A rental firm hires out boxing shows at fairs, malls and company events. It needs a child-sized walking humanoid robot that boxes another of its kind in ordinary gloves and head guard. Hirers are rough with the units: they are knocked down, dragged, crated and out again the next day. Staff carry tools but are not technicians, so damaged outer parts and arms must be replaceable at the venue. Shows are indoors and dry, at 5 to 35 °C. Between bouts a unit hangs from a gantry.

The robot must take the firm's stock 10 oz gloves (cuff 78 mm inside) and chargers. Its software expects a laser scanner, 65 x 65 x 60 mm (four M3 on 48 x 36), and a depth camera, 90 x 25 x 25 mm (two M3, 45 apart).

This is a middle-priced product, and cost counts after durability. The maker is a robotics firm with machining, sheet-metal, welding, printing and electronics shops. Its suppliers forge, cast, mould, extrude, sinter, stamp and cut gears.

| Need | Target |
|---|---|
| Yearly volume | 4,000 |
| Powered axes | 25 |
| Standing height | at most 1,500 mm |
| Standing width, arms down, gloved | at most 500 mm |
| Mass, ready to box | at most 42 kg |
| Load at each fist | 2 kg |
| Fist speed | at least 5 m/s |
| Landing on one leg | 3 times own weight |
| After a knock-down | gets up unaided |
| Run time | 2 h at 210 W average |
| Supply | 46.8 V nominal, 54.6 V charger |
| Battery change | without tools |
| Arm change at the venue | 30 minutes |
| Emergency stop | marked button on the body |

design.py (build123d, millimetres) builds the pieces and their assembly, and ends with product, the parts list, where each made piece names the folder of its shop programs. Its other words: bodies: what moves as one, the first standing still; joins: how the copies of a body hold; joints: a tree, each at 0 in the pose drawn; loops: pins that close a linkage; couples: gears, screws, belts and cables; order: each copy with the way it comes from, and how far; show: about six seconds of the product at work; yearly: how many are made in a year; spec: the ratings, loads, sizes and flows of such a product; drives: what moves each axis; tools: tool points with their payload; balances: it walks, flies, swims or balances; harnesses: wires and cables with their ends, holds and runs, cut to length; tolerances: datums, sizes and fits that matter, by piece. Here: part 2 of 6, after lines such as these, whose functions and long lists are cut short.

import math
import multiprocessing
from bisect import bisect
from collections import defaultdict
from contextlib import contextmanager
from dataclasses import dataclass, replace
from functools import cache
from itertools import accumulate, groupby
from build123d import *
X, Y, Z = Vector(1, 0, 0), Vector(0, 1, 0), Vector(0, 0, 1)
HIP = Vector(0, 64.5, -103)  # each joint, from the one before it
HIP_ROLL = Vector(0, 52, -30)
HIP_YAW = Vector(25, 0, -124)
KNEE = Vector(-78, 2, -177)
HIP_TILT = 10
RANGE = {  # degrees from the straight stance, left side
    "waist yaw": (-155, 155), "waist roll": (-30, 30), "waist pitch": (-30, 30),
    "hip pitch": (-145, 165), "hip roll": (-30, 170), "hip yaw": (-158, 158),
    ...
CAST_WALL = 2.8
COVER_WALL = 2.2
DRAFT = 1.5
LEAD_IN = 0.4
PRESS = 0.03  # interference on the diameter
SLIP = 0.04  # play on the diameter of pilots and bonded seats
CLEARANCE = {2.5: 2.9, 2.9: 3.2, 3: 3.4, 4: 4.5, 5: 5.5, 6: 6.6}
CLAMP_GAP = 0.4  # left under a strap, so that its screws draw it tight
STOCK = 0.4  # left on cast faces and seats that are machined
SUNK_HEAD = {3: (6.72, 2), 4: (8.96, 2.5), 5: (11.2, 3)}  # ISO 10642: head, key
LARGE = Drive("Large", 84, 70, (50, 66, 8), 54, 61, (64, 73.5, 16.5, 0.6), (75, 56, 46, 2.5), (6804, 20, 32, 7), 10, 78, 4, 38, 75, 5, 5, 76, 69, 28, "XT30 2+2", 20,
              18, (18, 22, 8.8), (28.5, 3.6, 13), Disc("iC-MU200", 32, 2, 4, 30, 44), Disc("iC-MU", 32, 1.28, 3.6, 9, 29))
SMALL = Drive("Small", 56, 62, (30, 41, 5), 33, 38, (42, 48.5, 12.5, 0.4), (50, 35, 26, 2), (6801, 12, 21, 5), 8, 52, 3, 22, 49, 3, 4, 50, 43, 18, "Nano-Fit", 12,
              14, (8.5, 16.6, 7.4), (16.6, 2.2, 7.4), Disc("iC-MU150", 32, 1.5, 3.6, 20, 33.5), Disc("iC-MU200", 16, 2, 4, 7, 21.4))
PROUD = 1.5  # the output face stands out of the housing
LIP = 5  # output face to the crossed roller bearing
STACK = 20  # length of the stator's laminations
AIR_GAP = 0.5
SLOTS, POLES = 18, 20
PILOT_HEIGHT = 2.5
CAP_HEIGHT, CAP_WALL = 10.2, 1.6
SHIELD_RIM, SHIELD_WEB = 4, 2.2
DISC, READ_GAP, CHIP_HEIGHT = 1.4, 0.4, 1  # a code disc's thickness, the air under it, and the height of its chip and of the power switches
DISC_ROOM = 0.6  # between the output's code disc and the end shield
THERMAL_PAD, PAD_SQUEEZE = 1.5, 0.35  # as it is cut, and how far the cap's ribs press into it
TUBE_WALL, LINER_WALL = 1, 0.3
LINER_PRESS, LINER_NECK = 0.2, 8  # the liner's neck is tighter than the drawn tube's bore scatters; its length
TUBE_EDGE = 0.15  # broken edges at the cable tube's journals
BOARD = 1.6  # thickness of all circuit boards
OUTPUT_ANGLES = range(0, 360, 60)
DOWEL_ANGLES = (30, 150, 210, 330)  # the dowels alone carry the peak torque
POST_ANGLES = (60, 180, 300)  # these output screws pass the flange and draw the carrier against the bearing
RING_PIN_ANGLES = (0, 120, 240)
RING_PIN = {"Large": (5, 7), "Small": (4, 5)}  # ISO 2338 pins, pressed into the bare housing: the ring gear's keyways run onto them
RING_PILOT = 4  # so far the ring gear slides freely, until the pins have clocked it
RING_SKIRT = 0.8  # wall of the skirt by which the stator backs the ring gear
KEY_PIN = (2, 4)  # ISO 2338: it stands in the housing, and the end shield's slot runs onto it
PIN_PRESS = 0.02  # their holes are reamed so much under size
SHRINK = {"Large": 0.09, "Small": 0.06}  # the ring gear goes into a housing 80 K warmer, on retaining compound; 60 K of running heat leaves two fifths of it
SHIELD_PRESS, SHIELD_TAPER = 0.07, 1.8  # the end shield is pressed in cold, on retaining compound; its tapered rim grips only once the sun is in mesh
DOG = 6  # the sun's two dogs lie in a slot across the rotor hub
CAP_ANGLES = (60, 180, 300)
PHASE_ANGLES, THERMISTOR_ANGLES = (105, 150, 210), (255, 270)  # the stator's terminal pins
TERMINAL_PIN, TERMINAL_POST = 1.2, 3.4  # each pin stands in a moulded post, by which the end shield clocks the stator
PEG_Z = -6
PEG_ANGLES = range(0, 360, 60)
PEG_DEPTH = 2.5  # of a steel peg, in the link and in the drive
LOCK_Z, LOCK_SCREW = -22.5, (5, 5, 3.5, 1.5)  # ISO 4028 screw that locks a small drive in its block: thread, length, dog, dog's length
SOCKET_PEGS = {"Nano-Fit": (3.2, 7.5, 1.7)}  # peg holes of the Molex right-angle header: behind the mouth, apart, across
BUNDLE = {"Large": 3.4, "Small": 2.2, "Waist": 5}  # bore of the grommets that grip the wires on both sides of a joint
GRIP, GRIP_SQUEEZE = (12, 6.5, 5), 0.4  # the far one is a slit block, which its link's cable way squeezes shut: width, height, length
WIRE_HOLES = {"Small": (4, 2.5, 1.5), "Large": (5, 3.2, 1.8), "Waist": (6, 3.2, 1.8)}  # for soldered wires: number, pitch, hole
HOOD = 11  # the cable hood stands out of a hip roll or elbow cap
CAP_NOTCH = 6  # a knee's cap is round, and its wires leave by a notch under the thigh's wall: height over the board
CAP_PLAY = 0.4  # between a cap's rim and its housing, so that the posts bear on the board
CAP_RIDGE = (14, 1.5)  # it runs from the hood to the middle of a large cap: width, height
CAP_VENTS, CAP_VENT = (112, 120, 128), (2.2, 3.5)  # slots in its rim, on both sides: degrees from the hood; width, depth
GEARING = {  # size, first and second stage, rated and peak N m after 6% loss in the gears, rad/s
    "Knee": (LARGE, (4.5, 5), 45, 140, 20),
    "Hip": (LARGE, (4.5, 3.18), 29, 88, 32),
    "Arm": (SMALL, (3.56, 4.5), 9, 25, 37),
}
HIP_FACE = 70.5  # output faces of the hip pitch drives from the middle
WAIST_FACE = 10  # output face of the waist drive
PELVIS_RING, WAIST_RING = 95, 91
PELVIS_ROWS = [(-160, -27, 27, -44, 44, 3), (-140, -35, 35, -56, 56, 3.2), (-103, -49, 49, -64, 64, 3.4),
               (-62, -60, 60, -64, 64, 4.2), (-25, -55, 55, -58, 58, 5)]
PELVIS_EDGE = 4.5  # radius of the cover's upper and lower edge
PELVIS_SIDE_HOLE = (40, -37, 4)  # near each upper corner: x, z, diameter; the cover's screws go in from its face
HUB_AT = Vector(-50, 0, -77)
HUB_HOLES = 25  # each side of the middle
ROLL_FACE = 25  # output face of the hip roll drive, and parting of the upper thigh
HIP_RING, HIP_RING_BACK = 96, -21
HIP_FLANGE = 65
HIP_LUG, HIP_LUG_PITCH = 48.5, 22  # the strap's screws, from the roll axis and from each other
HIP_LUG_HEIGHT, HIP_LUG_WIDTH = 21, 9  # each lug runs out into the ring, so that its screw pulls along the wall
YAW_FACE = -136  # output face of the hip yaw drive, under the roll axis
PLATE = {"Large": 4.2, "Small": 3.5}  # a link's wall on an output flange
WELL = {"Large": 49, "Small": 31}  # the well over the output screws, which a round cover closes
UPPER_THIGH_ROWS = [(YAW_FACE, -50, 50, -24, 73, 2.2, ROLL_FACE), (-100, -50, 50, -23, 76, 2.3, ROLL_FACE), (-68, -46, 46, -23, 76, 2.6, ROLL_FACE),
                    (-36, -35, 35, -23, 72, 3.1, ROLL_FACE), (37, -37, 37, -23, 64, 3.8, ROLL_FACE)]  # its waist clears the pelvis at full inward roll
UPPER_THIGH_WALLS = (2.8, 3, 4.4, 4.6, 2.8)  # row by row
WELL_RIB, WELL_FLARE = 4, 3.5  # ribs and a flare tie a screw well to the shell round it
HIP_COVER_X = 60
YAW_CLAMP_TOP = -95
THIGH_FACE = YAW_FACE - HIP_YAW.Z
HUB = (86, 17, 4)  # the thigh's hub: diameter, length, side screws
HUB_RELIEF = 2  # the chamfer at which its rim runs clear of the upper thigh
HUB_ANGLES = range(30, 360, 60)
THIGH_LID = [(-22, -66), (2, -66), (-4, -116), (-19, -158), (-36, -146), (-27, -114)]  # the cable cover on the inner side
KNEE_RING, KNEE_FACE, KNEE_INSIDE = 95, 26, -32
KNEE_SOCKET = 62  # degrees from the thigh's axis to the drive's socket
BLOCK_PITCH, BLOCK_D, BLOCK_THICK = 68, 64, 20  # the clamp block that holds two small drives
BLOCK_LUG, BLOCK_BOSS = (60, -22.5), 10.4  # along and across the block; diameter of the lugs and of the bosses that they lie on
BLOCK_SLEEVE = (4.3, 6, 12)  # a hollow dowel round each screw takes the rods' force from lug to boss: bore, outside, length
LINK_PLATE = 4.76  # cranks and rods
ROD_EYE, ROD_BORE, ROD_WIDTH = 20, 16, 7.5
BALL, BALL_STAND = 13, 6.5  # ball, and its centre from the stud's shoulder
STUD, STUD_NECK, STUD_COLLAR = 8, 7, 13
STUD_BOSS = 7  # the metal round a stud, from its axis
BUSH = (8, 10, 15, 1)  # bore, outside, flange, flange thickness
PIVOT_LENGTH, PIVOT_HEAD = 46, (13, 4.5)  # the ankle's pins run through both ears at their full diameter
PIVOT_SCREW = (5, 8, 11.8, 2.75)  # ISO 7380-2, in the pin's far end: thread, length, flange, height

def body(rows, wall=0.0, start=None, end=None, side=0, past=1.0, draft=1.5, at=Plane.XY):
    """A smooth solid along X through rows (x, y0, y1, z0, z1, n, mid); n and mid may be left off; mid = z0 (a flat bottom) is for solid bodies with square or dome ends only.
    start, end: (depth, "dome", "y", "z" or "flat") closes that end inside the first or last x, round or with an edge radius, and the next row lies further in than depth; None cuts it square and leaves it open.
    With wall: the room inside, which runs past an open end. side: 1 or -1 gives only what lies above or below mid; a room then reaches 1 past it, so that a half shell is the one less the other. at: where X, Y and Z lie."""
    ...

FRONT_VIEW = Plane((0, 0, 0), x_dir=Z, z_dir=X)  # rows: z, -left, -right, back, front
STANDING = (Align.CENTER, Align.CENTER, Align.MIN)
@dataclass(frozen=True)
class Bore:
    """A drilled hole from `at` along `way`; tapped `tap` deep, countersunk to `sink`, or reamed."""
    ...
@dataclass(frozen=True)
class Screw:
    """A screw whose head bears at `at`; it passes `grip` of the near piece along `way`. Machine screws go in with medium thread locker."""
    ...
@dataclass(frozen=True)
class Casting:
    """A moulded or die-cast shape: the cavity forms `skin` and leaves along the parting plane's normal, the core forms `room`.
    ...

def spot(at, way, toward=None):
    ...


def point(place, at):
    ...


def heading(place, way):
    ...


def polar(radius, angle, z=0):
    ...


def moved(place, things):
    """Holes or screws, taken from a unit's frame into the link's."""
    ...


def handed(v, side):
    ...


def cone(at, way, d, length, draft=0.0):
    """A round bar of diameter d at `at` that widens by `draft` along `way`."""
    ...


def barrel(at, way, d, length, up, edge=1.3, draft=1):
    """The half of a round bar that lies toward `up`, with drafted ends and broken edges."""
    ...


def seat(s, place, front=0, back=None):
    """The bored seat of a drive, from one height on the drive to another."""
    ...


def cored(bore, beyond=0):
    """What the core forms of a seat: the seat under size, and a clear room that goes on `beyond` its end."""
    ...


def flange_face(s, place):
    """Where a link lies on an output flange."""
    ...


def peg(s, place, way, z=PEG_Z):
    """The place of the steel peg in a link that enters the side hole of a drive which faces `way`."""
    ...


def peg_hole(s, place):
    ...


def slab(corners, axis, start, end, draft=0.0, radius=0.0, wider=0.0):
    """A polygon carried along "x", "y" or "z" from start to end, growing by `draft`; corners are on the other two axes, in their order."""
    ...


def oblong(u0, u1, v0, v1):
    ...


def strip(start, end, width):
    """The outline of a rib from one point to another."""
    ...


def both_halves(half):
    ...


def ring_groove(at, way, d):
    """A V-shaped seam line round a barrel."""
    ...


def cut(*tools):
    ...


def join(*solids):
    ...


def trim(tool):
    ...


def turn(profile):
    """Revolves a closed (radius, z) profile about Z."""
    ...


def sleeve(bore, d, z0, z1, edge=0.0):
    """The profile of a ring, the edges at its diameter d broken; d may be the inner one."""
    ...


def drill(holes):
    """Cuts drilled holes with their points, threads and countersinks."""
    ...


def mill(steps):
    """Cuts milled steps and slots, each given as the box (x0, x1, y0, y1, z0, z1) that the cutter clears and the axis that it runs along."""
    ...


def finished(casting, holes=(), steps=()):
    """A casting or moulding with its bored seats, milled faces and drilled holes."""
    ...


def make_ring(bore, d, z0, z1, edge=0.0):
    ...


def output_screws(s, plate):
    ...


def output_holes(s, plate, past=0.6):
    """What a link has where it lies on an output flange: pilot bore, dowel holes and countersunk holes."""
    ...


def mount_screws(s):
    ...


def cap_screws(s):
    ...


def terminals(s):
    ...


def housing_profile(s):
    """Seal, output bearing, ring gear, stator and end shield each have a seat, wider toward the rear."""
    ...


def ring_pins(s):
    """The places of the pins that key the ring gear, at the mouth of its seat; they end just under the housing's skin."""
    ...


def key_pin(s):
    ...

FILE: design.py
def housing_holes(s):
    pegs = [Bore(polar(s.d / 2, a, PEG_Z), polar(-1, a), s.peg + SLIP / 2, PEG_DEPTH + 0.8, ream=True) for a in PEG_ANGLES]
    pins = [Bore(point(place, Z * -0.1), heading(place, Z), d - PIN_PRESS, length, ream=True)
            for place, (d, length) in [(key_pin(s), KEY_PIN), *((place, RING_PIN[s.name]) for place in ring_pins(s))]]
    lock = [Bore(Vector(-s.d / 2, 0, LOCK_Z), X, LOCK_SCREW[2] + SLIP / 2, LOCK_SCREW[3] + 0.3, ream=True)] * (s is SMALL)
    return [w.tapped for w in mount_screws(s)] + pegs + pins + lock


def make_housing(s):
    with BuildPart() as housing:
        turn(housing_profile(s))
        drill(housing_holes(s))
    return housing.part


def flange_profile(s):
    pilot, seat, end, bore = (s.pilot - SLIP) / 2, (s.roller[0] + PRESS / 2) / 2, s.flange_z, s.output_disc.bore / 2
    return [(s.tube / 2 + 1.1, PILOT_HEIGHT), (pilot - LEAD_IN, PILOT_HEIGHT), (pilot, PILOT_HEIGHT - LEAD_IN), (pilot, 0),
            (s.flange / 2 - LEAD_IN, 0), (s.flange / 2, -LEAD_IN), (s.flange / 2, -LIP), (seat, -LIP), (seat, end + LEAD_IN),
            (seat - LEAD_IN, end), (bore + TUBE_EDGE, end), (bore, end + TUBE_EDGE), (bore, 0.5), (s.tube / 2 + 1.1, 0.5)]


def flange_holes(s):
    deep = -s.gear_z
    threads = [Bore(polar(s.output_circle / 2, a), -Z, s.screw, deep + 3, tap=deep + 1.5) for a in OUTPUT_ANGLES if a not in POST_ANGLES]
    passed = [Bore(polar(s.output_circle / 2, a), -Z, CLEARANCE[s.screw], deep + 1) for a in POST_ANGLES]
    return threads + passed + [Bore(polar(s.output_circle / 2, a), -Z, s.dowel, deep + 1, ream=True) for a in DOWEL_ANGLES]


def make_flange(s):
    with BuildPart() as flange:
        turn(flange_profile(s))
        drill(flange_holes(s))
    return flange.part


def tube_profile(s):
    """A turned journal at each end: one shoulder lies on the output flange, and the code disc on the other."""
    r, journal, end = s.tube / 2, (s.output_disc.bore - SLIP) / 2, s.board_z + CHIP_HEIGHT
    return [(r - TUBE_WALL, end), (journal - TUBE_EDGE, end), (journal, end + TUBE_EDGE), (journal, s.disc_z), (r, s.disc_z),
            (r, s.flange_z), (journal, s.flange_z), (journal, -TUBE_EDGE), (journal - TUBE_EDGE, 0), (r - TUBE_WALL, 0)]


def make_cable_tube(s):
    with BuildPart() as tube:
        turn(tube_profile(s))
    return tube.part


def make_cable_liner(s):
    """It lines the tube and ends in a bell. The wires lie loose in it, so that their twist spreads from grip to grip."""
    r, out, end = s.tube / 2 + 1.1, s.tube / 2 - TUBE_WALL, s.board_z + CHIP_HEIGHT - LINER_WALL
    bore, neck = out - LINER_WALL, out + LINER_PRESS / 2
    with BuildPart() as liner:
        turn([(bore, end), (out, end), (out, -LINER_NECK - 1), (neck, -LINER_NECK), (neck, 0.5), (r, 0.5),
              (r, PILOT_HEIGHT), (bore + 1.5, PILOT_HEIGHT), (bore + 0.4, PILOT_HEIGHT - 0.7), (bore, 0.7)])
    return liner.part


CARRIER_BORE, CARRIER_GAP = 0.6, 0.2  # over the cable tube; end play between the two carriers
SHOULDER_TUBE = 8.5  # as drawn, where it is bonded into the first carrier
TUBE_BUSH = 0.5  # wall and flange of the plain bearing round a shoulder pitch drive's tube
SPIGOT_END = SMALL.stack_z - 1.5


def shoulder_tube_profile():
    """In a shoulder pitch drive the tube and the second code disc turn with the first carrier. Against the rotor's 32 turns that disc makes 9,
    so that the two give the angle over two turns of the output"""
    s, end = SMALL, SMALL.board_z + CHIP_HEIGHT
    bore, r, seat, journal, front = s.tube / 2 - TUBE_WALL, (s.tube - SLIP) / 2, SHOULDER_TUBE / 2, (s.output_disc.bore - SLIP) / 2, s.gear_z - 2.5
    return [(bore, end), (journal - TUBE_EDGE, end), (journal, end + TUBE_EDGE), (journal, s.disc_z), (r - TUBE_EDGE, s.disc_z), (r, s.disc_z + TUBE_EDGE), (r, SPIGOT_END + 0.1),
            (seat, SPIGOT_END + 0.1), (seat, front - LEAD_IN), (seat - LEAD_IN, front), (bore, front)]


def make_shoulder_tube():
    with BuildPart() as tube:
        turn(shoulder_tube_profile())
    return tube.part


def make_tube_bush():
    bore, r, floor = SMALL.tube / 2, (SMALL.tube + 2 * PRESS) / 2 + TUBE_BUSH, SMALL.disc_z + DISC_ROOM
    with BuildPart() as bush:
        turn([(bore, SPIGOT_END), (r, SPIGOT_END), (r, floor), (r + 2, floor), (r + 2, floor - TUBE_BUSH), (bore, floor - TUBE_BUSH)])
    return bush.part


def make_standing_liner():
    """Its collar is bonded to the board, so that it stands still between the wires and that tube."""
    out, foot, end = SMALL.tube / 2 - TUBE_WALL - 0.15, SMALL.board_z, -LINER_NECK + 1
    with BuildPart() as liner:
        turn([(out - LINER_WALL, foot), (out + 2, foot), (out + 2, foot + 0.4), (out, foot + 0.4), (out, end), (out - LINER_WALL, end)])
    return liner.part


def make_liner_mouth():
    """The bell in the output flange, in which the standing liner ends."""
    r, out, neck = SMALL.tube / 2 + 1.1, SMALL.tube / 2 - TUBE_WALL, (SMALL.output_disc.bore + LINER_PRESS) / 2
    bore, step = out - LINER_WALL, -LINER_NECK + 1.6
    with BuildPart() as mouth:
        turn([(bore, step), (out, step), (out, SMALL.flange_z), (neck, SMALL.flange_z), (neck, 0.5), (r, 0.5),
              (r, PILOT_HEIGHT), (bore + 1.5, PILOT_HEIGHT), (bore + 0.4, PILOT_HEIGHT - 0.7), (bore, 0.7)])
    return mouth.part


def make_board_grommet(s, wiring):
    """It grips the wires in the driver board's hole, and keeps their twist off the solder joints."""
    r, bore, face = s.tube / 2 - 0.5, BUNDLE[wiring] / 2, s.board_z - BOARD
    with BuildPart() as grommet:
        turn([(bore, s.board_z), (r, s.board_z), (r, face), (r + 0.6, face), (r + 0.6, face - 0.5), (bore + 0.8, face - 0.5), (bore, face + 0.3)])
    return grommet.part


def rotor_bearing_z(s):
    """The rear faces of the front and the rear rotor bearing."""
    return s.stack_z - 1.5 - s.ball[3], s.stack_z - STACK


def hub_profile(s):
    front, rear = rotor_bearing_z(s)
    seat, r, top = (s.ball[2] - PRESS / 2) / 2, (s.motor[2] - SLIP) / 2, s.stack_z + 1.5
    return [(seat + LEAD_IN, top), (r + 1.5, top), (r + 1.5, s.stack_z), (r, s.stack_z), (r, rear + LEAD_IN), (r - LEAD_IN, rear),
            (seat + LEAD_IN, rear), (seat, rear + LEAD_IN), (seat, rear + s.ball[3]), (seat - 1, rear + s.ball[3]), (seat - 1, front),
            (seat, front), (seat, top - LEAD_IN)]


def hub_slot(s):
    reach = s.motor[2] / 2 + 6
    return [(-DOG / 2, DOG / 2, -reach, reach, s.stack_z, s.stack_z + 2, "y")]


def make_rotor_hub(s):
    with BuildPart() as hub:
        turn(hub_profile(s))
        mill(hub_slot(s))
    return hub.part


def shield_profile(s):
    """A dished disc with a rim for the board and room for the output's code disc, and a hollow spigot that carries the rotor's bearings."""
    front, rear = rotor_bearing_z(s)
    bore, seat, r, tip, face = s.tube / 2 + 0.5, (s.ball[1] - SLIP) / 2, (s.shield + SHIELD_PRESS) / 2, front + s.ball[3], s.board_z + SHIELD_RIM
    rim, dish = s.cap_circle / 2 - 2.5, s.motor[1] / 2 + 0.5
    crown, floor = rear - DISC - READ_GAP, s.disc_z + DISC_ROOM
    return [(bore, tip), (seat - LEAD_IN, tip), (seat, tip - LEAD_IN), (seat, rear), (seat + 1.2, rear), (seat + 1.2, crown), (dish, crown), (dish, face),
            (r - LEAD_IN, face), (r, face - SHIELD_TAPER), (r, s.board_z), (rim, s.board_z), (rim, face - SHIELD_WEB), (dish - 2, face - SHIELD_WEB), (dish - 2, floor), (bore, floor)]


def shield_slot(s):
    return [(s.d / 2 - KEY_PIN[1] - 0.3, s.shield / 2 + 0.5, -KEY_PIN[0] / 2 - 0.01, KEY_PIN[0] / 2 + 0.01, s.board_z - 2, s.board_z + SHIELD_RIM + 2, "z")]


def rotor_sensor(s):
    return polar(s.rotor_disc.reader, 270)


def shield_holes(s):
    threads = [Bore(w.joint, Z, w.d, SHIELD_RIM + 2, tap=SHIELD_RIM + 1) for w in cap_screws(s)]
    leads = [Bore(p + Z * s.board_z, Z, TERMINAL_POST, SHIELD_RIM + 0.5) for p in terminals(s)]
    window = Bore(rotor_sensor(s) + Z * s.board_z, Z, 7.5, SHIELD_RIM + 1.5)
    return [*threads, *leads, window]


def make_end_shield(s):
    with BuildPart() as shield:
        turn(shield_profile(s))
        mill(shield_slot(s))
        drill(shield_holes(s))
    return shield.part


def cap_posts(s, top):
    """Three posts press the board on the end shield, and three ribs take the heat of its power switches; they all reach to `top`."""
    r, w, long = s.bridge
    face = s.board_z - BOARD
    rib = slab(oblong(r - w / 2, r + w / 2, -long / 2, long / 2), "z", face - CHIP_HEIGHT - THERMAL_PAD + PAD_SQUEEZE, top, 3, 0.8)
    return [cone(screw.joint - Z * BOARD, -Z, 7.4, face - top, 3) for screw in cap_screws(s)] + [rib.rotate(Axis.Z, a) for a in PHASE_ANGLES]


def cap_holes(s, draft):
    return [cone(screw.joint, -Z, CLEARANCE[screw.d] + 0.3, 7, draft) for screw in cap_screws(s)]


@cache
def cap_casting(s, hooded, hood=HOOD):
    """The rear cap is the driver's heat sink. The plug goes in by a window, or lies under the cap, and its wires leave by a hood or a notch."""
    rim, (long, w, high) = s.board_z - CAP_PLAY, s.window
    w = w / 2 + 2 * (s is LARGE and not hooded)  # the waist drive has two plugs side by side
    top = s.board_z - BOARD - high - CAP_WALL if hooded else -s.length
    with BuildPart() as skin:
        turn([(0, rim), (s.d / 2, rim), (s.d / 2 - 0.25, top + 1.2), (s.d / 2 - 1.5, top), (0, top)])
        if hooded and hood:
            join(slab(oblong(s.d / 2 - 8, s.d / 2 + hood, -w - CAP_WALL, w + CAP_WALL), "z", rim, top, -DRAFT, 3))
        if hooded and s is LARGE:
            half = CAP_RIDGE[0] / 2
            join(slab(oblong(-half, s.d / 2 + hood - 2, -half, half), "z", top + 0.2, top - CAP_RIDGE[1], -45, 5))
            vent = slab(oblong(s.d / 2 - CAP_VENT[1], s.d, -CAP_VENT[0] / 2, CAP_VENT[0] / 2), "z", top + CAP_VENT[1], top - 1, 3)
            cut(*(vent.rotate(Axis.Z, way * a) for a in CAP_VENTS for way in (1, -1)))
        cut(*(screw.pocket(8) for screw in cap_screws(s)))
    with BuildPart() as room:
        turn([(0, rim + 1), (s.d / 2 - CAP_WALL, rim + 1), (s.d / 2 - CAP_WALL - 0.4, top + CAP_WALL + 0.5), (s.d / 2 - CAP_WALL - 1, top + CAP_WALL), (0, top + CAP_WALL)])
        if hooded and hood:
            join(slab(oblong(s.d / 2 - 8, s.d / 2 + hood - CAP_WALL, -w, w), "z", rim + 1, top + CAP_WALL, -DRAFT, 1.5))
        elif hooded:
            join(slab(oblong(s.d / 2 - 8, s.d, -w, w), "z", rim + 1, s.board_z - BOARD - CAP_NOTCH, -3))
        else:
            join(slab(oblong(s.mouth - long - 0.8, s.d, -w, w), "z", rim + 1, top - 1, -DRAFT, 0.6))
        cut(*cap_posts(s, top - 2))
        join(*cap_holes(s, -1))
    return Casting(skin.part, room.part, Plane((0, 0, rim), z_dir=-Z))


def make_drive_cap(s, hooded=False, hood=HOOD):
    return finished(cap_casting(s, hooded, hood))


def make_thermal_pad(s):
    """An arc over the six power switches, drawn before the cap squeezes it."""
    r, w, long = s.bridge
    z, past = s.board_z - BOARD - CHIP_HEIGHT, math.degrees(long / 2 / r)
    with BuildPart() as pad:
        with BuildSketch(Plane.XZ.rotated((0, 0, PHASE_ANGLES[0] - past))):
            Polygon(*sleeve(2 * r - w - 1, 2 * r + w, z - THERMAL_PAD, z), align=None)
        revolve(axis=Axis.Z, revolution_arc=PHASE_ANGLES[-1] - PHASE_ANGLES[0] + 2 * past)
    return pad.part


def wire_holes(middle, count, pitch, d, row=X):
    return [Bore(Vector(middle) + row * ((k - (count - 1) / 2) * pitch), Z, d, BOARD + 1) for k in range(count)]


def peg_holes(family, mouth, facing):
    behind, apart, d = SOCKET_PEGS[family]
    return [Bore(Vector(mouth) - polar(behind, facing) + polar(way * apart / 2, facing + 90), Z, d, BOARD + 1) for way in (1, -1)]


def make_driver_board(s, wiring):
    """Its underside faces the motor, so that its Y runs against the drive's."""
    with BuildPart() as board:
        with BuildSketch():
            Circle(s.board / 2)
            Circle(s.tube / 2 - 0.5, mode=Mode.SUBTRACT)
            with Locations(*(polar(s.cap_circle / 2, a) for a in CAP_ANGLES)):
                Circle(2.7 / 2, mode=Mode.SUBTRACT)
            with Locations(*(handed(p, -1) for p in terminals(s))):
                Circle(TERMINAL_PIN / 2 + 0.1, mode=Mode.SUBTRACT)
        extrude(amount=BOARD)
        drill(wire_holes((-s.pads, 0), *WIRE_HOLES[wiring], Y))
        if s.plug in SOCKET_PEGS:
            drill(peg_holes(s.plug, (s.mouth, 0), 0))
    return board.part


def make_stator(s):
    with BuildPart() as stack:
        turn(sleeve(s.motor[1], s.motor[0], s.stack_z - STACK, s.stack_z, 0.3))
        with Locations((0, 0, s.stack_z - STACK / 2)), PolarLocations((s.motor[0] + s.motor[1]) / 4 - 0.5, SLOTS):
            Box((s.motor[0] - s.motor[1]) / 2 - 4, 3, STACK, mode=Mode.SUBTRACT)
    return stack.part


def make_winding(s):
    """Coils in the slots, their end turns, three phase pins and two for the thermistor."""
    rear = s.stack_z - STACK
    with BuildPart() as winding:
        for z in (s.stack_z, rear - s.motor[3]):
            turn(sleeve(s.motor[1] + 2, s.motor[0] - 4, z, z + s.motor[3]))
        with Locations((0, 0, s.stack_z - STACK / 2)), PolarLocations((s.motor[0] + s.motor[1]) / 4 - 0.5, SLOTS):
            Box((s.motor[0] - s.motor[1]) / 2 - 4.2, 2.8, STACK)
        join(*(cone(p + Z * (rear - 1), -Z, TERMINAL_PIN, rear - s.board_z + BOARD - 0.5) for p in terminals(s)))
        post, tip = TERMINAL_POST - 2 * SLIP, s.board_z + SHIELD_RIM - SHIELD_WEB
        join(*(cone(p + Z * tip, Z, post, rear - tip - 1) for p in terminals(s)), *(cone(p + Z * tip, -Z, post, 1.2, -35) for p in terminals(s)))
    return winding.part


def make_rotor(s):
    r = s.motor[1] / 2 - AIR_GAP
    with BuildPart() as rotor:
        turn(sleeve(2 * r, s.motor[2], s.stack_z - STACK, s.stack_z, 0.3))
        with Locations((0, 0, s.stack_z - STACK / 2)), PolarLocations(r, POLES):
            Box(4, 0.6, STACK, mode=Mode.SUBTRACT)  # between the magnets
    return rotor.part


def make_race(bore, d, width, outer):
    """One ring of a bearing, standing on z = 0."""
    wall = 0.16 * (d - bore) if d < 40 else 0.23 * (d - bore)
    return make_ring(bore + 2 * wall + 0.1, d, 0, width, 0.3) if outer else make_ring(bore + 2 * wall, bore, 0, width, 0.3)


def make_ring_gear(s):
    """The collar in front of its teeth clamps the output bearing's outer ring against the housing's lip. Three keyways run right through, with a lead-in at the pilot."""
    d, length = RING_PIN[s.name]
    pitch, collar, pilot, land = s.gear[0] / 2, s.roller[1] / 2 - 2.5, (s.gear[1] - SLIP) / 2, (s.gear[1] + SHRINK[s.name]) / 2
    front, rear, flank = s.gear_z, s.gear_z - s.gear[2], (d + SLIP) / 2
    keyway = slab(both_halves([(flank, s.stack_z - 1), (flank, front - 1), (flank + 1, front + 1)]), "x", s.d / 2 - length - 0.2, s.d / 2)
    with BuildPart() as ring:
        turn([(collar, front), (pilot - LEAD_IN, front), (pilot, front - LEAD_IN), (pilot, front - RING_PILOT), (land, front - RING_PILOT - LEAD_IN), (land, s.stack_z),
              (land - RING_SKIRT, s.stack_z), (land - RING_SKIRT, rear), (pitch, rear), (pitch, front - 1.5), (collar, front - 1.5)])
        cut(*(keyway.rotate(Axis.Z, a) for a in RING_PIN_ANGLES))
    return ring.part


def carrier_posts(s):
    """The tapped posts between the planets, each from the carrier's face to its end."""
    return [(polar(s.output_circle / 2, a, s.gear_z), polar(s.output_circle / 2, a, s.gear_z - s.gear[2] / 2 - 0.7)) for a in POST_ANGLES]


def planet_stage(s, ratio, z, plate, face, gap=0.0):
    """A carrier's plate under z, and its three planets, drawn at their pitch circles."""
    ring, sun = s.gear[0], s.gear[0] / (ratio - 1)
    with BuildPart() as stage:
        with Locations((0, 0, z - plate)):
            Cylinder(s.flange / 2, plate, align=STANDING)
        with Locations((0, 0, z - plate - face + gap)), PolarLocations((ring + sun) / 4, 3):
            Cylinder((ring - sun) / 4 - 0.15, face - gap - 0.3, align=STANDING)
            Cylinder(s.dowel / 2, face + 0.5, align=STANDING)
        Cylinder((s.tube + CARRIER_BORE) / 2, 4 * s.length, mode=Mode.SUBTRACT)
    return stage.part


def make_first_carrier(gearing, addendum=0.0):
    """It bears the second sun."""
    s, (first, second) = GEARING[gearing][:2]
    ring, _, width, _ = s.gear
    z = s.gear_z - width / 2 - 1
    with BuildPart() as carrier:
        add(planet_stage(s, first, z, 1.5, width / 2 - 2.7))
        add(make_ring(s.tube + CARRIER_BORE, ring / (second - 1) + 2 * addendum, z, s.gear_z - 2.3))
    return carrier.part


def make_carrier(gearing, both=True):
    """The output carrier, or `both` as one; four dowels pass through the output flange and the link's wall."""
    s, (_, second) = GEARING[gearing][:2]
    with BuildPart() as carrier:
        add(planet_stage(s, second, s.gear_z, 2, s.gear[2] / 2 - 1, 0 if both else CARRIER_GAP))
        if both:
            add(make_first_carrier(gearing, s.gear[3]))
        for start, end in carrier_posts(s):
            join(cone(start - Z, -Z, 1.7 * s.screw, start.Z - end.Z - 1))
            cut(cone(start + Z, -Z, s.screw, start.Z - end.Z + 1.1))
        for a in DOWEL_ANGLES:
            join(cone(polar(s.output_circle / 2, a, s.gear_z), Z, s.dowel + PRESS / 2, -s.gear_z - 0.2))
            join(cone(polar(s.output_circle / 2, a, -0.2), Z, s.dowel - SLIP, PLATE[s.name] - 0.2), cone(polar(s.output_circle / 2, a, PLATE[s.name] - 0.4), Z, s.dowel - SLIP, 0.3, -45))
    return carrier.part


def make_sun(gearing):
    """The first sun: its collar is pressed into the rotor hub on the bench, and two dogs take the torque. Dogs and teeth have a lead-in."""
    s, (first, _) = GEARING[gearing][:2]
    r, bore, collar, z = s.gear[0] / (first - 1) / 2, s.tube / 2 + 0.5, (s.ball[2] + PRESS) / 2, s.stack_z - 1.5
    tip, flank = s.gear_z - s.gear[2] / 2 - 3, (DOG - SLIP) / 2
    dog = both_halves([(flank - LEAD_IN, s.stack_z), (flank, s.stack_z + LEAD_IN), (flank, z + 3)])
    with BuildPart() as sun:
        turn([(bore, z + 0.6), (collar - 1, z + 0.6), (collar - 1, z), (collar - 0.3, z), (collar, z + 0.3), (collar, z + 3), (r, z + 3), (r, tip - LEAD_IN), (r - LEAD_IN, tip), (bore, tip)])
        join(*(slab(dog, "y", way * (collar - 1), way * (s.motor[2] / 2 + 1)) for way in (1, -1)))
    return sun.part


def make_seal(s):
    r, out, z = s.flange / 2, (s.seal + 0.2) / 2, -PROUD - 0.3
    with BuildPart() as seal:
        turn([(r + 0.5, z), (out, z), (out, z - 2.6), (out - 1, z - 2.6), (out - 1, z - 0.9), (r + 1, z - 0.9), (r + 0.6, z - 2.4), (r, z - 2.4), (r, z - 1.8)])
    return seal.part


def make_rotor_disc(s):
    return make_ring(s.rotor_disc.bore, s.rotor_disc.d, s.stack_z - STACK - DISC, s.stack_z - STACK)


def make_output_disc(s):
    return make_ring(s.output_disc.bore, s.output_disc.d, s.disc_z - DISC, s.disc_z)


# ================================================================ pieces that several links share
def well(s, place, top):
    """The well over a link's output screws, and the recess of its round cover `top` above the flange."""
    way = heading(place, Z)
    return [cone(point(place, Z * PLATE[s.name]), way, WELL[s.name], 80, 1), cone(point(place, Z * top), way, WELL[s.name] + 4.4, 40, 3)]


def well_wall(s, place, top):
    """It flares out under the cover's recess, so that the full wall runs round that into the shell."""
    r, foot = WELL[s.name] / 2 + CAST_WALL, top - CAST_WALL - WELL_FLARE
    profile = [(0, 0), (r, 0), (r + foot / 50, foot), (r + foot / 50 + WELL_FLARE, foot + WELL_FLARE), (r + WELL_FLARE + 4, 80), (0, 80)]
    return place * Solid.revolve(Face(Wire.make_polygon([(u, 0, v) for u, v in profile])), 360, Axis.Z)


def well_ribs(s, place, angles):
    rib = slab(oblong(WELL[s.name] / 2, 90, -WELL_RIB / 2, WELL_RIB / 2), "z", 1, 60, 1)
    return [place * rib.rotate(Axis.Z, a) for a in angles]


@cache
def joint_cover_casting(s):
    r = WELL[s.name] / 2 + 2
    with BuildPart() as skin:
        with BuildSketch(Plane.XZ):
            with BuildLine():
                Polyline((0, 3.2), (0, 0), (r, 0), (r - 0.1, 1.6))
                TangentArc((0, 3.2), (r - 0.1, 1.6), tangent=(1, 0))
            make_face()
        revolve(axis=Axis.Z)
    with BuildPart() as room:
        turn([(0, -1), (r - 2, -1), (r - 2.2, 0.3), (r / 2, 1.1), (0, 1.1)])
    return Casting(skin.part, room.part, Plane.XY)


def make_joint_cover(s):
    return finished(joint_cover_casting(s))


def make_cable_grip(s):
    """The wires run along Z."""
    with BuildPart() as grip:
        Box(*GRIP)
        Hole(BUNDLE[s.name] / 2)
    return grip.part


def grip_seat(place, before=0.0, behind=0.0):
    """The cast notch for a cable grip, open along its Y."""
    width, height, length = GRIP
    return place * slab(oblong((GRIP_SQUEEZE - width) / 2, (width - GRIP_SQUEEZE) / 2, -length / 2 - before, length / 2 + behind), "y", -height / 2, 30, 1)


def yaw_hub_profile(s):
    d, length, size = HUB
    bore = d / 2 - 1.8 * size
    return [(s.pilot / 2 + LEAD_IN, 0), (d / 2 - HUB_RELIEF, 0), (d / 2, HUB_RELIEF), (d / 2, length - LEAD_IN), (d / 2 - LEAD_IN, length),
            (bore, length), (bore, PLATE[s.name]), (s.pilot / 2, PLATE[s.name]), (s.pilot / 2, LEAD_IN)]


def yaw_hub_screws(s):
    """Each half of a thigh has three screws into the hub's side."""
    d, length, size = HUB
    grip = 0.6 * size + 1
    return [Screw(polar(d / 2 + grip, a, length / 2 + 0.5), polar(-1, a), size, 2 * size + 2, grip, sunk=True) for a in HUB_ANGLES]


def hub_screw_holes(screws, side):
    """The counterbored holes of one half."""
    return [h for w in screws if w.at.Y * side > 0 for h in (Bore(w.at - w.way * 4.5, w.way, round(SUNK_HEAD[w.d][0] + 2.05, 1), 4.5), w.clear)]


def thickened(rows, walls):
    """Rows for a room that leaves `walls` in place of the usual one."""
    return [(z, back + t, front - t, right + t, left - t, *rest) for (z, back, front, right, left, *rest), t in zip(rows, (wall - CAST_WALL for wall in walls))]


def yaw_hub_holes(s):
    return output_holes(s, PLATE[s.name])[1:] + [w.tapped_through for w in yaw_hub_screws(s)]


def make_yaw_hub(s):
    with BuildPart() as hub:
        turn(yaw_hub_profile(s))
        drill(yaw_hub_holes(s))
    return hub.part


BLOCK_WAIST, BLOCK_WEB, BLOCK_SLIT = 19, 8, 4
BLOCK_SCREW = Screw(Vector(0, -BLOCK_WAIST, 0), Y, 4, 30, BLOCK_WAIST - BLOCK_SLIT / 2)
BLOCK_SEATS = [(way * BLOCK_PITCH / 2, 0) for way in (-1, 1)]
BLOCK_LOCK = spot((LOCK_SCREW[3] - LOCK_SCREW[1] - SMALL.d / 2, 0, LOCK_Z), -X)  # on the drive

@cache
def drive_block_casting():
    """Two rings, slit from one to the other, and two lugs; the seats are cored under size, with a lead-in at each end."""
    low, high = -BLOCK_THICK / 2, BLOCK_THICK / 2
    pocket = [(x * way, y * way) for way in (1, -1) for x, y in ((8.5, -21), (2.6, -5), (2.6, 5), (8.5, 21))]
    with BuildPart() as skin:
        join(slab(oblong(-BLOCK_PITCH / 2, BLOCK_PITCH / 2, -BLOCK_WAIST - 0.1, BLOCK_WAIST + 0.1), "z", low, high, -0.6))
        join(*(cone((x, y, low), Z, BLOCK_D, BLOCK_THICK, -1) for x, y in BLOCK_SEATS))
        join(*(cone((way * BLOCK_LUG[0], BLOCK_LUG[1], low), Z, BLOCK_BOSS, BLOCK_THICK, -1) for way in (1, -1)))
        cut(slab(pocket, "z", BLOCK_WEB / 2, high + 1, 2), *(cone((x, y, high + 0.5), -Z, SMALL.d + 2, 4.5, -30) for x, y in BLOCK_SEATS))
    with BuildPart() as room:
        join(*(cone((x, y, low - 1), Z, SMALL.d - 1, BLOCK_THICK + 2, -1) for x, y in BLOCK_SEATS))
        join(*(cone((x, y, low - 0.5), Z, SMALL.d + 2, 4.5, -30) for x, y in BLOCK_SEATS))
        join(slab(oblong(-10, 10, -BLOCK_SLIT / 2, BLOCK_SLIT / 2), "z", low - 1, high + 1, -1), slab(pocket, "z", -BLOCK_WEB / 2, low - 1, 2))
    return Casting(skin.part, room.part, Plane.XY.offset(low), [Bore(Vector(x, y, high), -Z, SMALL.d + SLIP, BLOCK_THICK + 1) for x, y in BLOCK_SEATS])


def block_holes():
    """One block serves shin and waist, so it has the threads for the lock screws of both."""
    drives = [SHIN_BLOCK_AT.inverse() * place for place in ANKLE_DRIVES.values()] + [TORSO_BLOCK_AT.inverse() * sided(TILT_DRIVE, side) for side in (1, -1)]
    locks = [hole for place in drives for hole in moved(place * BLOCK_LOCK, [Bore(Z, -Z, LOCK_SCREW[0], 8, tap=6.5)])]
    lugs = [Bore(Vector(way * BLOCK_LUG[0], BLOCK_LUG[1], BLOCK_THICK / 2), -Z, BLOCK_SLEEVE[1] + PRESS, BLOCK_THICK + 1, ream=True) for way in (1, -1)]
    return [*lugs, BLOCK_SCREW.clear, BLOCK_SCREW.tapped, *locks]


def make_drive_block():
    return finished(drive_block_casting(), block_holes())


def block_boss(screw, d=BLOCK_BOSS):
    return cone(screw.joint, screw.way, d, 70, 0.6)


def block_core(screw, depth):
    """The stepped pin that cores such a boss under the sizes of sleeve and thread."""
    return [cone(screw.joint - screw.way, screw.way, d, long + 1, -0.8) for d, long in ((BLOCK_SLEEVE[1] - 0.6, BLOCK_SLEEVE[2] / 2), (screw.d - 0.9, depth))]


def block_face(screw, way=1):
    """The milled end of a boss on which a lug lies; way -1 is the boss under the screw's head."""
    return Bore(screw.joint, screw.way * way, BLOCK_BOSS, 0)


def sleeve_seat(screw):
    return Bore(screw.joint, screw.way, BLOCK_SLEEVE[1] - PIN_PRESS, BLOCK_SLEEVE[2] / 2 + 0.5, ream=True)


def make_block_sleeve():
    bore, d, length = BLOCK_SLEEVE
    return make_ring(bore, d, -length / 2, length / 2, LEAD_IN)


def make_lock_screw():
    d, length, dog, tip = LOCK_SCREW
    with BuildPart() as screw:
        turn([(0, -length), (dog / 2, -length), (dog / 2, tip - length), (d / 2, tip - length + 0.4), (d / 2, 0), (0, 0)])
        with BuildSketch():
            RegularPolygon(d / 4, 6, major_radius=False)
        extrude(amount=-2, mode=Mode.SUBTRACT)
    return screw.part


def crank_outline(length):
    hub, eye = SMALL.flange / 2, STUD_BOSS
    lean = math.degrees(math.acos((hub - eye) / length))
    with BuildSketch() as outline:
        Circle(hub)
        with Locations((length, 0)):
            Circle(eye)
        Polygon(polar(hub, -lean), X * length + polar(eye, -lean), X * length + polar(eye, lean), polar(hub, lean), align=None)
    return outline.sketch


def crank_holes(length):
    return output_holes(SMALL, LINK_PLATE) + [Bore(Vector(length, 0, LINK_PLATE), -Z, STUD, LINK_PLATE + 5, tap=LINK_PLATE + 3)]


def make_crank(length):
    with BuildPart() as crank:
        extrude(crank_outline(length), LINK_PLATE)
        drill(crank_holes(length))
    return crank.part


def rod_outline(length, bow=()):
    middle = [(0, 0), *bow, (length, 0)]
    with BuildSketch() as outline:
        with Locations((0, 0), (length, 0)):
            Circle(ROD_EYE / 2)
        Polygon(*((x, y - way * ROD_WIDTH / 2) for way in (1, -1) for x, y in middle[::way]), align=None)
        fillet([v for v in outline.vertices() if abs(v.Y) > 1], 10)
    return outline.sketch


def rod_holes(length):
    return [Bore(Vector(x, 0, LINK_PLATE), -Z, ROD_BORE, LINK_PLATE + 1, sink=ROD_BORE + 0.6, ream=True) for x in (0, length)]


def make_rod(length, bow=()):
    with BuildPart() as rod:
        extrude(rod_outline(length, bow), LINK_PLATE)
        drill(rod_holes(length))
    return rod.part


def make_ball_race():
    with BuildPart() as race:
        Cylinder((ROD_BORE + PRESS) / 2, 4.4)
        Sphere(BALL / 2 + 0.03, mode=Mode.SUBTRACT)
    return race.part


def make_ball_stud(thread):
    """The ball is the origin, and the thread points to -Z; the neck flares into a wide collar."""
    neck, collar, face = STUD_NECK / 2, STUD_COLLAR / 2, -BALL_STAND
    with BuildPart() as stud:
        Sphere(BALL / 2)
        turn([(0, 0), (neck, 0), (neck, face + 1.1), (neck + 0.4, face + 0.9), (collar, face + 0.4), (collar, face), (STUD / 2, face), (STUD / 2, face - thread), (0, face - thread)])
        cut(cone(Z * 3.8, Z, BALL, 3))
        with BuildSketch(Plane.XY.offset(4)):
            RegularPolygon(2.5, 6, major_radius=False)
        extrude(amount=-4, mode=Mode.SUBTRACT)
    return stud.part


def make_bush():
    """The flange stands on z = 0."""
    bore, d, flange, thick = BUSH[0] + 1.5 * SLIP, *BUSH[1:]
    with BuildPart() as bush:
        turn([(bore / 2, thick), (flange / 2, thick), (flange / 2, 0), ((d + PRESS) / 2, 0), ((d + PRESS) / 2, thick - 7.5), (bore / 2, thick - 7.5)])
    return bush.part


def make_pivot_pin():
    """Its head bears at z = 0."""
    r, head, thread, floor = (BUSH[0] + PRESS / 2) / 2, PIVOT_HEAD[0] / 2, PIVOT_SCREW[0] / 2, PIVOT_SCREW[1] + 2 - PIVOT_LENGTH
    with BuildPart() as pin:
        turn([(0, floor), (thread, floor), (thread, -PIVOT_LENGTH), (r - LEAD_IN, -PIVOT_LENGTH), (r, 1 - PIVOT_LENGTH), (r, 0), (head, 0),
              (head, PIVOT_HEAD[1] - 0.5), (head - 0.5, PIVOT_HEAD[1]), (0, PIVOT_HEAD[1])])
        with BuildSketch(Plane.XY.offset(PIVOT_HEAD[1])):
            RegularPolygon(2, 6, major_radius=False)
        extrude(amount=-2.5, mode=Mode.SUBTRACT)
    return pin.part


def make_pivot_screw():
    d, length, flange, high = PIVOT_SCREW
    with BuildPart() as screw:
        with BuildSketch(Plane.XZ):
            with BuildLine():
                Polyline((2, high), (0, high), (0, -length), (d / 2, -length), (d / 2, 0), (flange / 2, 0), (flange / 2, 1), (4.6, 1))
                RadiusArc((2, high), (4.6, 1), 6)
            make_face()
        revolve(axis=Axis.Z)
        with BuildSketch(Plane.XY.offset(high)):
            RegularPolygon(1.5, 6, major_radius=False)
        extrude(amount=-2, mode=Mode.SUBTRACT)
    return screw.part


# ================================================================ pelvis
FORWARD, BACKWARD = Plane((0, 0, 0), z_dir=X), Plane((0, 0, 0), z_dir=-X)
OUTWARD, INWARD = Plane((0, 0, 0), z_dir=Y), Plane((0, 0, 0), z_dir=-Y)
WAIST_DRIVE = spot(Z * WAIST_FACE, Z, -X)
HIP_DRIVES = {side: spot((0, side * HIP_FACE, HIP.Z), Y * side, -X) for side in (1, -1)}
PELVIS_SCREWS = [Screw(Vector(8, side * y, z), -X, 5, 16, 8) for side in (1, -1) for y, z in ((47.5, -34), (51, -52), (18, -151))]
PELVIS_PEGS = [peg(LARGE, place, X) for place in (WAIST_DRIVE, *HIP_DRIVES.values())]
PELVIS_COVER_SCREWS = {way: [Screw(Vector(way * 44, side * 36, -39), X * -way, 3, 8, 2.2) for side in (1, -1)] for way in (1, -1)}
HUB_SCREWS = [Screw(HUB_AT + Vector(-BOARD, side * HUB_HOLES, 0), X, 2.5, 6, BOARD) for side in (1, -1)]


@cache
def pelvis_casting(way):
    """Half of the T that clamps both hip pitch drives and the waist drive; the back half has windows in which fingers reach their plugs."""
    up, seats = X * way, [seat(LARGE, place, back=-61) for place in (WAIST_DRIVE, *HIP_DRIVES.values())]
    with BuildPart() as skin:
        join(barrel((0, PROUD - HIP_FACE, HIP.Z), Y, PELVIS_RING, 2 * (HIP_FACE - PROUD), up), barrel(Z * HIP.Z, Z, WAIST_RING, WAIST_FACE - PROUD - HIP.Z, up))
        cut(ring_groove(Z * -3, Z, WAIST_RING))
        join(slab(both_halves([(56.5, -64), (56, -50), (52.4, -28.5)]), "x", 0, way * 8, -3, 4), slab(oblong(-23.5, 23.5, -156.5, -140), "x", 0, way * 8, -3, 4))
        join(*(w.boss(41.8, 0) for w in PELVIS_COVER_SCREWS[way]))
        if way > 0:
            cut(*(w.pocket() for w in PELVIS_SCREWS), slab(oblong(-80, 80, -170, 20), "x", -1, CLAMP_GAP))
        else:
            join(*(w.boss(30, 0) for w in HUB_SCREWS))
    with BuildPart() as room:
        join(cone((0, -80, HIP.Z), Y, LARGE.d - 2 * STOCK, 160), cone((0, -10.5, HIP.Z), Y, LARGE.d + 0.6, 21), *cored(seats[0], 29))
        if way < 0:
            join(slab(oblong(-26, 26, HIP.Z - 28, HIP.Z + 13), "x", -25, -60, -2, 5), slab(oblong(-24, 24, -64, -42), "x", -25, -60, -2, 5))
    return Casting(skin.part, room.part, FORWARD.offset(CLAMP_GAP) if way > 0 else BACKWARD, seats)


def pelvis_holes(way):
    own = [w.clear for w in PELVIS_SCREWS] + [peg_hole(LARGE, place) for place in PELVIS_PEGS] if way > 0 else [w.tapped for w in PELVIS_SCREWS + HUB_SCREWS]
    return own + [w.tapped for w in PELVIS_COVER_SCREWS[way]]


def make_pelvis_frame(way):
    return finished(pelvis_casting(way), pelvis_holes(way))


@cache
def pelvis_cover_casting():
    """Front and back are the same moulding."""
    bottom, top = PELVIS_ROWS[0][0], PELVIS_ROWS[-1][0]
    with BuildPart() as skin:
        join(body(PELVIS_ROWS, side=1, at=FRONT_VIEW))
        trim(slab(oblong(-80, 80, bottom + 0.1, top - 0.1), "x", -1, 80, -1))
        fillet(skin.faces().sort_by(Axis.Z)[-1].edges().sort_by(SortBy.LENGTH)[-1], PELVIS_EDGE)
        fillet(skin.faces().sort_by(Axis.Z)[0].edges().sort_by(SortBy.LENGTH)[-1], PELVIS_EDGE)
        cut(*(w.pocket() for w in PELVIS_COVER_SCREWS[1]))
    with BuildPart() as room:
        join(body(PELVIS_ROWS, COVER_WALL, side=1, at=FRONT_VIEW))
        trim(slab(oblong(-80, 80, bottom + COVER_WALL, top - COVER_WALL), "x", -2, 80, -1))
        fillet(room.faces().sort_by(Axis.Z)[-1].edges().sort_by(SortBy.LENGTH)[-1], PELVIS_EDGE - COVER_WALL)
        fillet(room.faces().sort_by(Axis.Z)[0].edges().sort_by(SortBy.LENGTH)[-1], PELVIS_EDGE - COVER_WALL)
        cut(*(w.tower(1.4, 0) for w in PELVIS_COVER_SCREWS[1]))
        join(cone((0, -80, HIP.Z), Y, PELVIS_RING + 2, 160), cone(Z * (top - 6), Z, WAIST_RING + 1.5, 10))
        join(*(cone(w.joint + w.way, -w.way, 3.6, 4, -1) for w in PELVIS_COVER_SCREWS[1]))
    return Casting(skin.part, room.part, FORWARD)


PELVIS_COVER_HOLES = [Bore(Vector(PELVIS_SIDE_HOLE[0], side * 56, PELVIS_SIDE_HOLE[1]), Y * -side, PELVIS_SIDE_HOLE[2], 6) for side in (1, -1)]


def make_pelvis_cover():
    return finished(pelvis_cover_casting(), PELVIS_COVER_HOLES)


# ================================================================ hip bracket: drawn about the roll axis
HIP_OUTPUT = spot(point(Rot(0, HIP_TILT, 0), Y * (HIP_FACE - HIP.Y) - HIP_ROLL), Y, Z)
ROLL_DRIVE = spot(X * ROLL_FACE, X, heading(Rot(30, 0, 0), Z))
HIP_SCREWS = [Screw(Vector(HIP_OUTPUT.position.X + u * HIP_LUG_PITCH / 2, HIP_LUG_HEIGHT, v * HIP_LUG), -Y, 4, 30, HIP_LUG_HEIGHT)
              for u in (-1, 1) for v in (1, -1)]
HIP_RING_WIDTH = ROLL_FACE - PROUD - HIP_RING_BACK
ROLL_SEAT, ROLL_PEG = seat(LARGE, ROLL_DRIVE, -55, 1), peg(LARGE, ROLL_DRIVE, Y)  # the peg stands in a blind hole of the strap, and clocks the drive
HIP_GRIP = spot((-19.5, -26.75, 41.5), -X, Z)
HIP_CORES = ((15.5, 52.5), (-2.7, 55.4), (-10.3, 51.7), (-22, 29.5))  # the saddle's thick places are cored from the flange, x and z
HIP_JOINT_CORES = ((14.5, 55), (-7.7, 55))  # and from the joint face


def hip_lugs(screws, side):
    """A tall lug for each screw, and a web that joins the two."""
    half, z = HIP_LUG_WIDTH / 2, screws[0].at.Z
    span = (0.7 * z, z + math.copysign(half + 0.3, z))
    web = slab(oblong(screws[0].at.X, screws[1].at.X, span[0], z + math.copysign(half - 1, z)), "y", 0, side * 5, -3)
    return [web, *(slab(oblong(w.at.X - half - 0.3, w.at.X + half + 0.3, *span), "y", 0, side * HIP_LUG_HEIGHT, -1, 4) for w in screws)]


@cache
def hip_bracket_casting():
    """A saddle that beds the roll drive all round its half; each output screw lies in a cored pocket."""
    face = HIP_OUTPUT.position
    with BuildPart() as skin:
        join(barrel(X * HIP_RING_BACK, X, HIP_RING, HIP_RING_WIDTH, -Y, 2), cone(face - Y, Y, HIP_FLANGE, 1 - face.Y, 1), *hip_lugs(HIP_SCREWS[1::2], -1))
        cut(slab(oblong(-60, 60, -60, 70), "y", face.Y, face.Y - 10))
        cut(*(cone((x, face.Y - 1, z), Y, 6.6, 26, -DRAFT) for x, z in HIP_CORES))
    with BuildPart() as room:
        floor = face + Y * PLATE["Large"]
        join(*cored(ROLL_SEAT), cone(floor, Y, LARGE.pilot + 2, 50, 1), *(w.pocket() for w in moved(HIP_OUTPUT, output_screws(LARGE, PLATE["Large"]))))
        join(slab(oblong(face.X - 4, face.X + 4, 38, 46), "y", -10, 1, DRAFT))  # the top pocket opens into the seat, and leaves no feather edge
        join(*(cone((x, 1, z), -Y, 5.2, 19, -DRAFT) for x, z in HIP_JOINT_CORES), *(cone(w.joint + Y, -Y, 3, 12, -1) for w in HIP_SCREWS))
        join(slab(oblong(ROLL_FACE - PROUD - 1, 60, -20, 70), "y", floor.Y + 1, 1, 1))  # the upper thigh swings here
        join(slab(strip((face.X, face.Z + 3), (-12, 40), 7), "y", -33, 1, DRAFT), grip_seat(HIP_GRIP, 5, 10))  # cable way
    return Casting(skin.part, room.part, INWARD, [ROLL_SEAT], [flange_face(LARGE, HIP_OUTPUT)])


HIP_BRACKET_HOLES = moved(HIP_OUTPUT, output_holes(LARGE, PLATE["Large"], past=4)) + [w.tapped for w in HIP_SCREWS]


def make_hip_bracket():
    return finished(hip_bracket_casting(), HIP_BRACKET_HOLES)


@cache
def hip_strap_casting():
    with BuildPart() as skin:
        join(barrel(X * HIP_RING_BACK, X, HIP_RING, HIP_RING_WIDTH, Y, 2), *hip_lugs(HIP_SCREWS[::2], 1), *hip_lugs(HIP_SCREWS[1::2], 1))
        cut(slab(oblong(-60, 60, -70, 70), "y", -1, CLAMP_GAP), ring_groove(X * (HIP_RING_BACK + 4.5), X, HIP_RING))
    with BuildPart() as room:
        join(*cored(ROLL_SEAT))
    return Casting(skin.part, room.part, OUTWARD.offset(CLAMP_GAP), [ROLL_SEAT])


HIP_STRAP_HOLES = [w.clear for w in HIP_SCREWS] + [peg_hole(LARGE, ROLL_PEG)]


def make_hip_strap():
    return finished(hip_strap_casting(), HIP_STRAP_HOLES)


# ================================================================ upper thigh: the same on both sides
ROLL_OUTPUT = spot(X * ROLL_FACE, X, Y)
YAW_DRIVE = spot((HIP_YAW.X, 0, YAW_FACE), -Z, X)
YAW_SCREWS = [Screw(Vector(ROLL_FACE - 8, side * 46.3, z), X, 4, 16, 8) for side in (1, -1) for z in (-127, -107)]
YAW_SEAT, YAW_PEG = seat(LARGE, YAW_DRIVE, back=-48), peg(LARGE, YAW_DRIVE, X)
THIGH_GRIP = spot((50.75, 0, -26.5), -Z, Y)


@cache
def upper_thigh_casting():
    shape = dict(end=(37, "z"), side=1, at=FRONT_VIEW)
    with BuildPart() as skin:
        join(body(UPPER_THIGH_ROWS, **shape))
        trim(slab(oblong(-70, 70, YAW_FACE + 0.1, 60), "x", ROLL_FACE - 1, 90, -0.7))
        cut(*well(LARGE, ROLL_OUTPUT, HIP_COVER_X - ROLL_FACE))
    with BuildPart() as room:
        join(body(thickened(UPPER_THIGH_ROWS, UPPER_THIGH_WALLS), CAST_WALL, **shape))
        cut(*(slab(oblong(-70, 70, *z), "x", ROLL_FACE - 2, 90, 1) for z in ((YAW_FACE - 5, -125), (-109, -105))))  # seats of the yaw drive
        trim(slab(oblong(-70, 70, -150, 33.5), "x", ROLL_FACE - 2, 90, -2))
        cut(well_wall(LARGE, ROLL_OUTPUT, HIP_COVER_X - ROLL_FACE), *well_ribs(LARGE, ROLL_OUTPUT, (190, 235, 305, 350)), *(w.boss(30) for w in YAW_SCREWS))
        cut(*(cone((ROLL_FACE + 0.8, side * 30, -37), X, 2 * WELL_RIB, 60, 1) for side in (1, -1)))  # ejector bosses, where the long ribs meet the shell
        join(*cored(YAW_SEAT, 23), slab(oblong(-6, 6, -34, -23.5), "x", ROLL_FACE - 1, THIGH_GRIP.position.X + GRIP[1] / 2, -1))
    return Casting(skin.part, room.part, FORWARD.offset(ROLL_FACE), [YAW_SEAT], [flange_face(LARGE, ROLL_OUTPUT)])


UPPER_THIGH_HOLES = moved(ROLL_OUTPUT, output_holes(LARGE, PLATE["Large"])) + [w.tapped for w in YAW_SCREWS] + [peg_hole(LARGE, YAW_PEG)]


def make_upper_thigh():
    return finished(upper_thigh_casting(), UPPER_THIGH_HOLES)


@cache
def yaw_clamp_casting():
    with BuildPart() as skin:
        join(body(UPPER_THIGH_ROWS[:3], side=-1, at=FRONT_VIEW))
        trim(slab([(ROLL_FACE - CLAMP_GAP, YAW_FACE + 0.1), (ROLL_FACE - CLAMP_GAP, YAW_CLAMP_TOP + 5), (-30, YAW_CLAMP_TOP - 9), (-30, YAW_FACE + 0.8)], "y", -60, 60))
        cut(*(w.pocket() for w in YAW_SCREWS))
    with BuildPart() as room:
        join(*cored(YAW_SEAT), barrel((ROLL_FACE, 0, -123), Z, LARGE.d + 7, 12, -X, 2))
    return Casting(skin.part, room.part, BACKWARD.offset(CLAMP_GAP - ROLL_FACE), [YAW_SEAT])


YAW_CLAMP_HOLES = [w.clear for w in YAW_SCREWS]


def make_yaw_clamp():
    return finished(yaw_clamp_casting(), YAW_CLAMP_HOLES)


# ================================================================ lower thigh
THIGH_OUTPUT = spot(Z * THIGH_FACE, -Z, X)
KNEE_DRIVE = spot(KNEE + Y * KNEE_FACE, Y, heading(Rot(0, KNEE_SOCKET, 0), Z))
THIGH_SCREWS = [Screw(Vector(x, -5, z), Y, 3, 12, 5) for x, z in ((-38, -58), (27, -60), (-12, -85), (-21, -135))]  # the lower two lie under the cable cover
LID_SCREWS = [Screw(Vector(x, y, z), Y, 2.5, 5, 1.4) for x, y, z in ((-10, -41.6, -73), (-25, -39.6, -147))]
KNEELING = Pos(KNEE) * Rot(0, HIP_TILT + RANGE["knee"][1], 0)  # the shin at full flexion
THIGH_HUB_SCREWS = moved(THIGH_OUTPUT, yaw_hub_screws(LARGE))


def hinge_ring(s, place, d, side, inside):
    """Half of the ring round a knee or elbow drive; the outer half has the wall to which the drive is screwed."""
    top = place.position.Y + s.screw - PROUD if side > 0 else inside
    return Solid.revolve(Face(Wire.make_polygon([(0, 0, 0), (d / 2, 0, 0), (d / 2 - 0.6, top - side * 1.2, 0), (d / 2 - 1.8, top, 0), (0, top, 0)])), 360, Axis.Y).translate((place.position.X, 0, place.position.Z))


def hinge_room(s, place, side, hood=HOOD):
    """What the core forms in that ring: the drive's seat, the opening for the next link's hub, the notch for the cable hood."""
    front = point(place, Z * -PROUD)
    if side > 0:
        return [cone(front, -Y, s.d + 0.2, front.Y + 1, 1), cone(front + Y * 30, -Y, WELL[s.name] + 2 * CAST_WALL + 1, 31, 1)]
    half = s.window[1] / 2 + CAP_WALL + 1.3
    notch = slab(oblong(s.d / 2 - 6, s.d / 2 + hood + 1.2, -half, half), "z", 1 - place.position.Y, -s.length - 10, -1, 2)
    return [cone((front.X, 1, front.Z), -Y, s.d + 1.6, 60, -1), place * notch] if hood else [cone((front.X, 1, front.Z), -Y, s.d + 2.2, 60, -1)]


def mount_face(s, place, side):
    """The wall of the outer half to which the drive is screwed."""
    return [Bore(point(place, Z * -PROUD), Y, s.d + 0.2, 0)] * (side > 0)


def lid_outline(wider=0.0, draft=3):
    return slab(THIGH_LID, "y", -34, -50, draft, 5 + wider, wider - 8 * math.tan(math.radians(draft)))
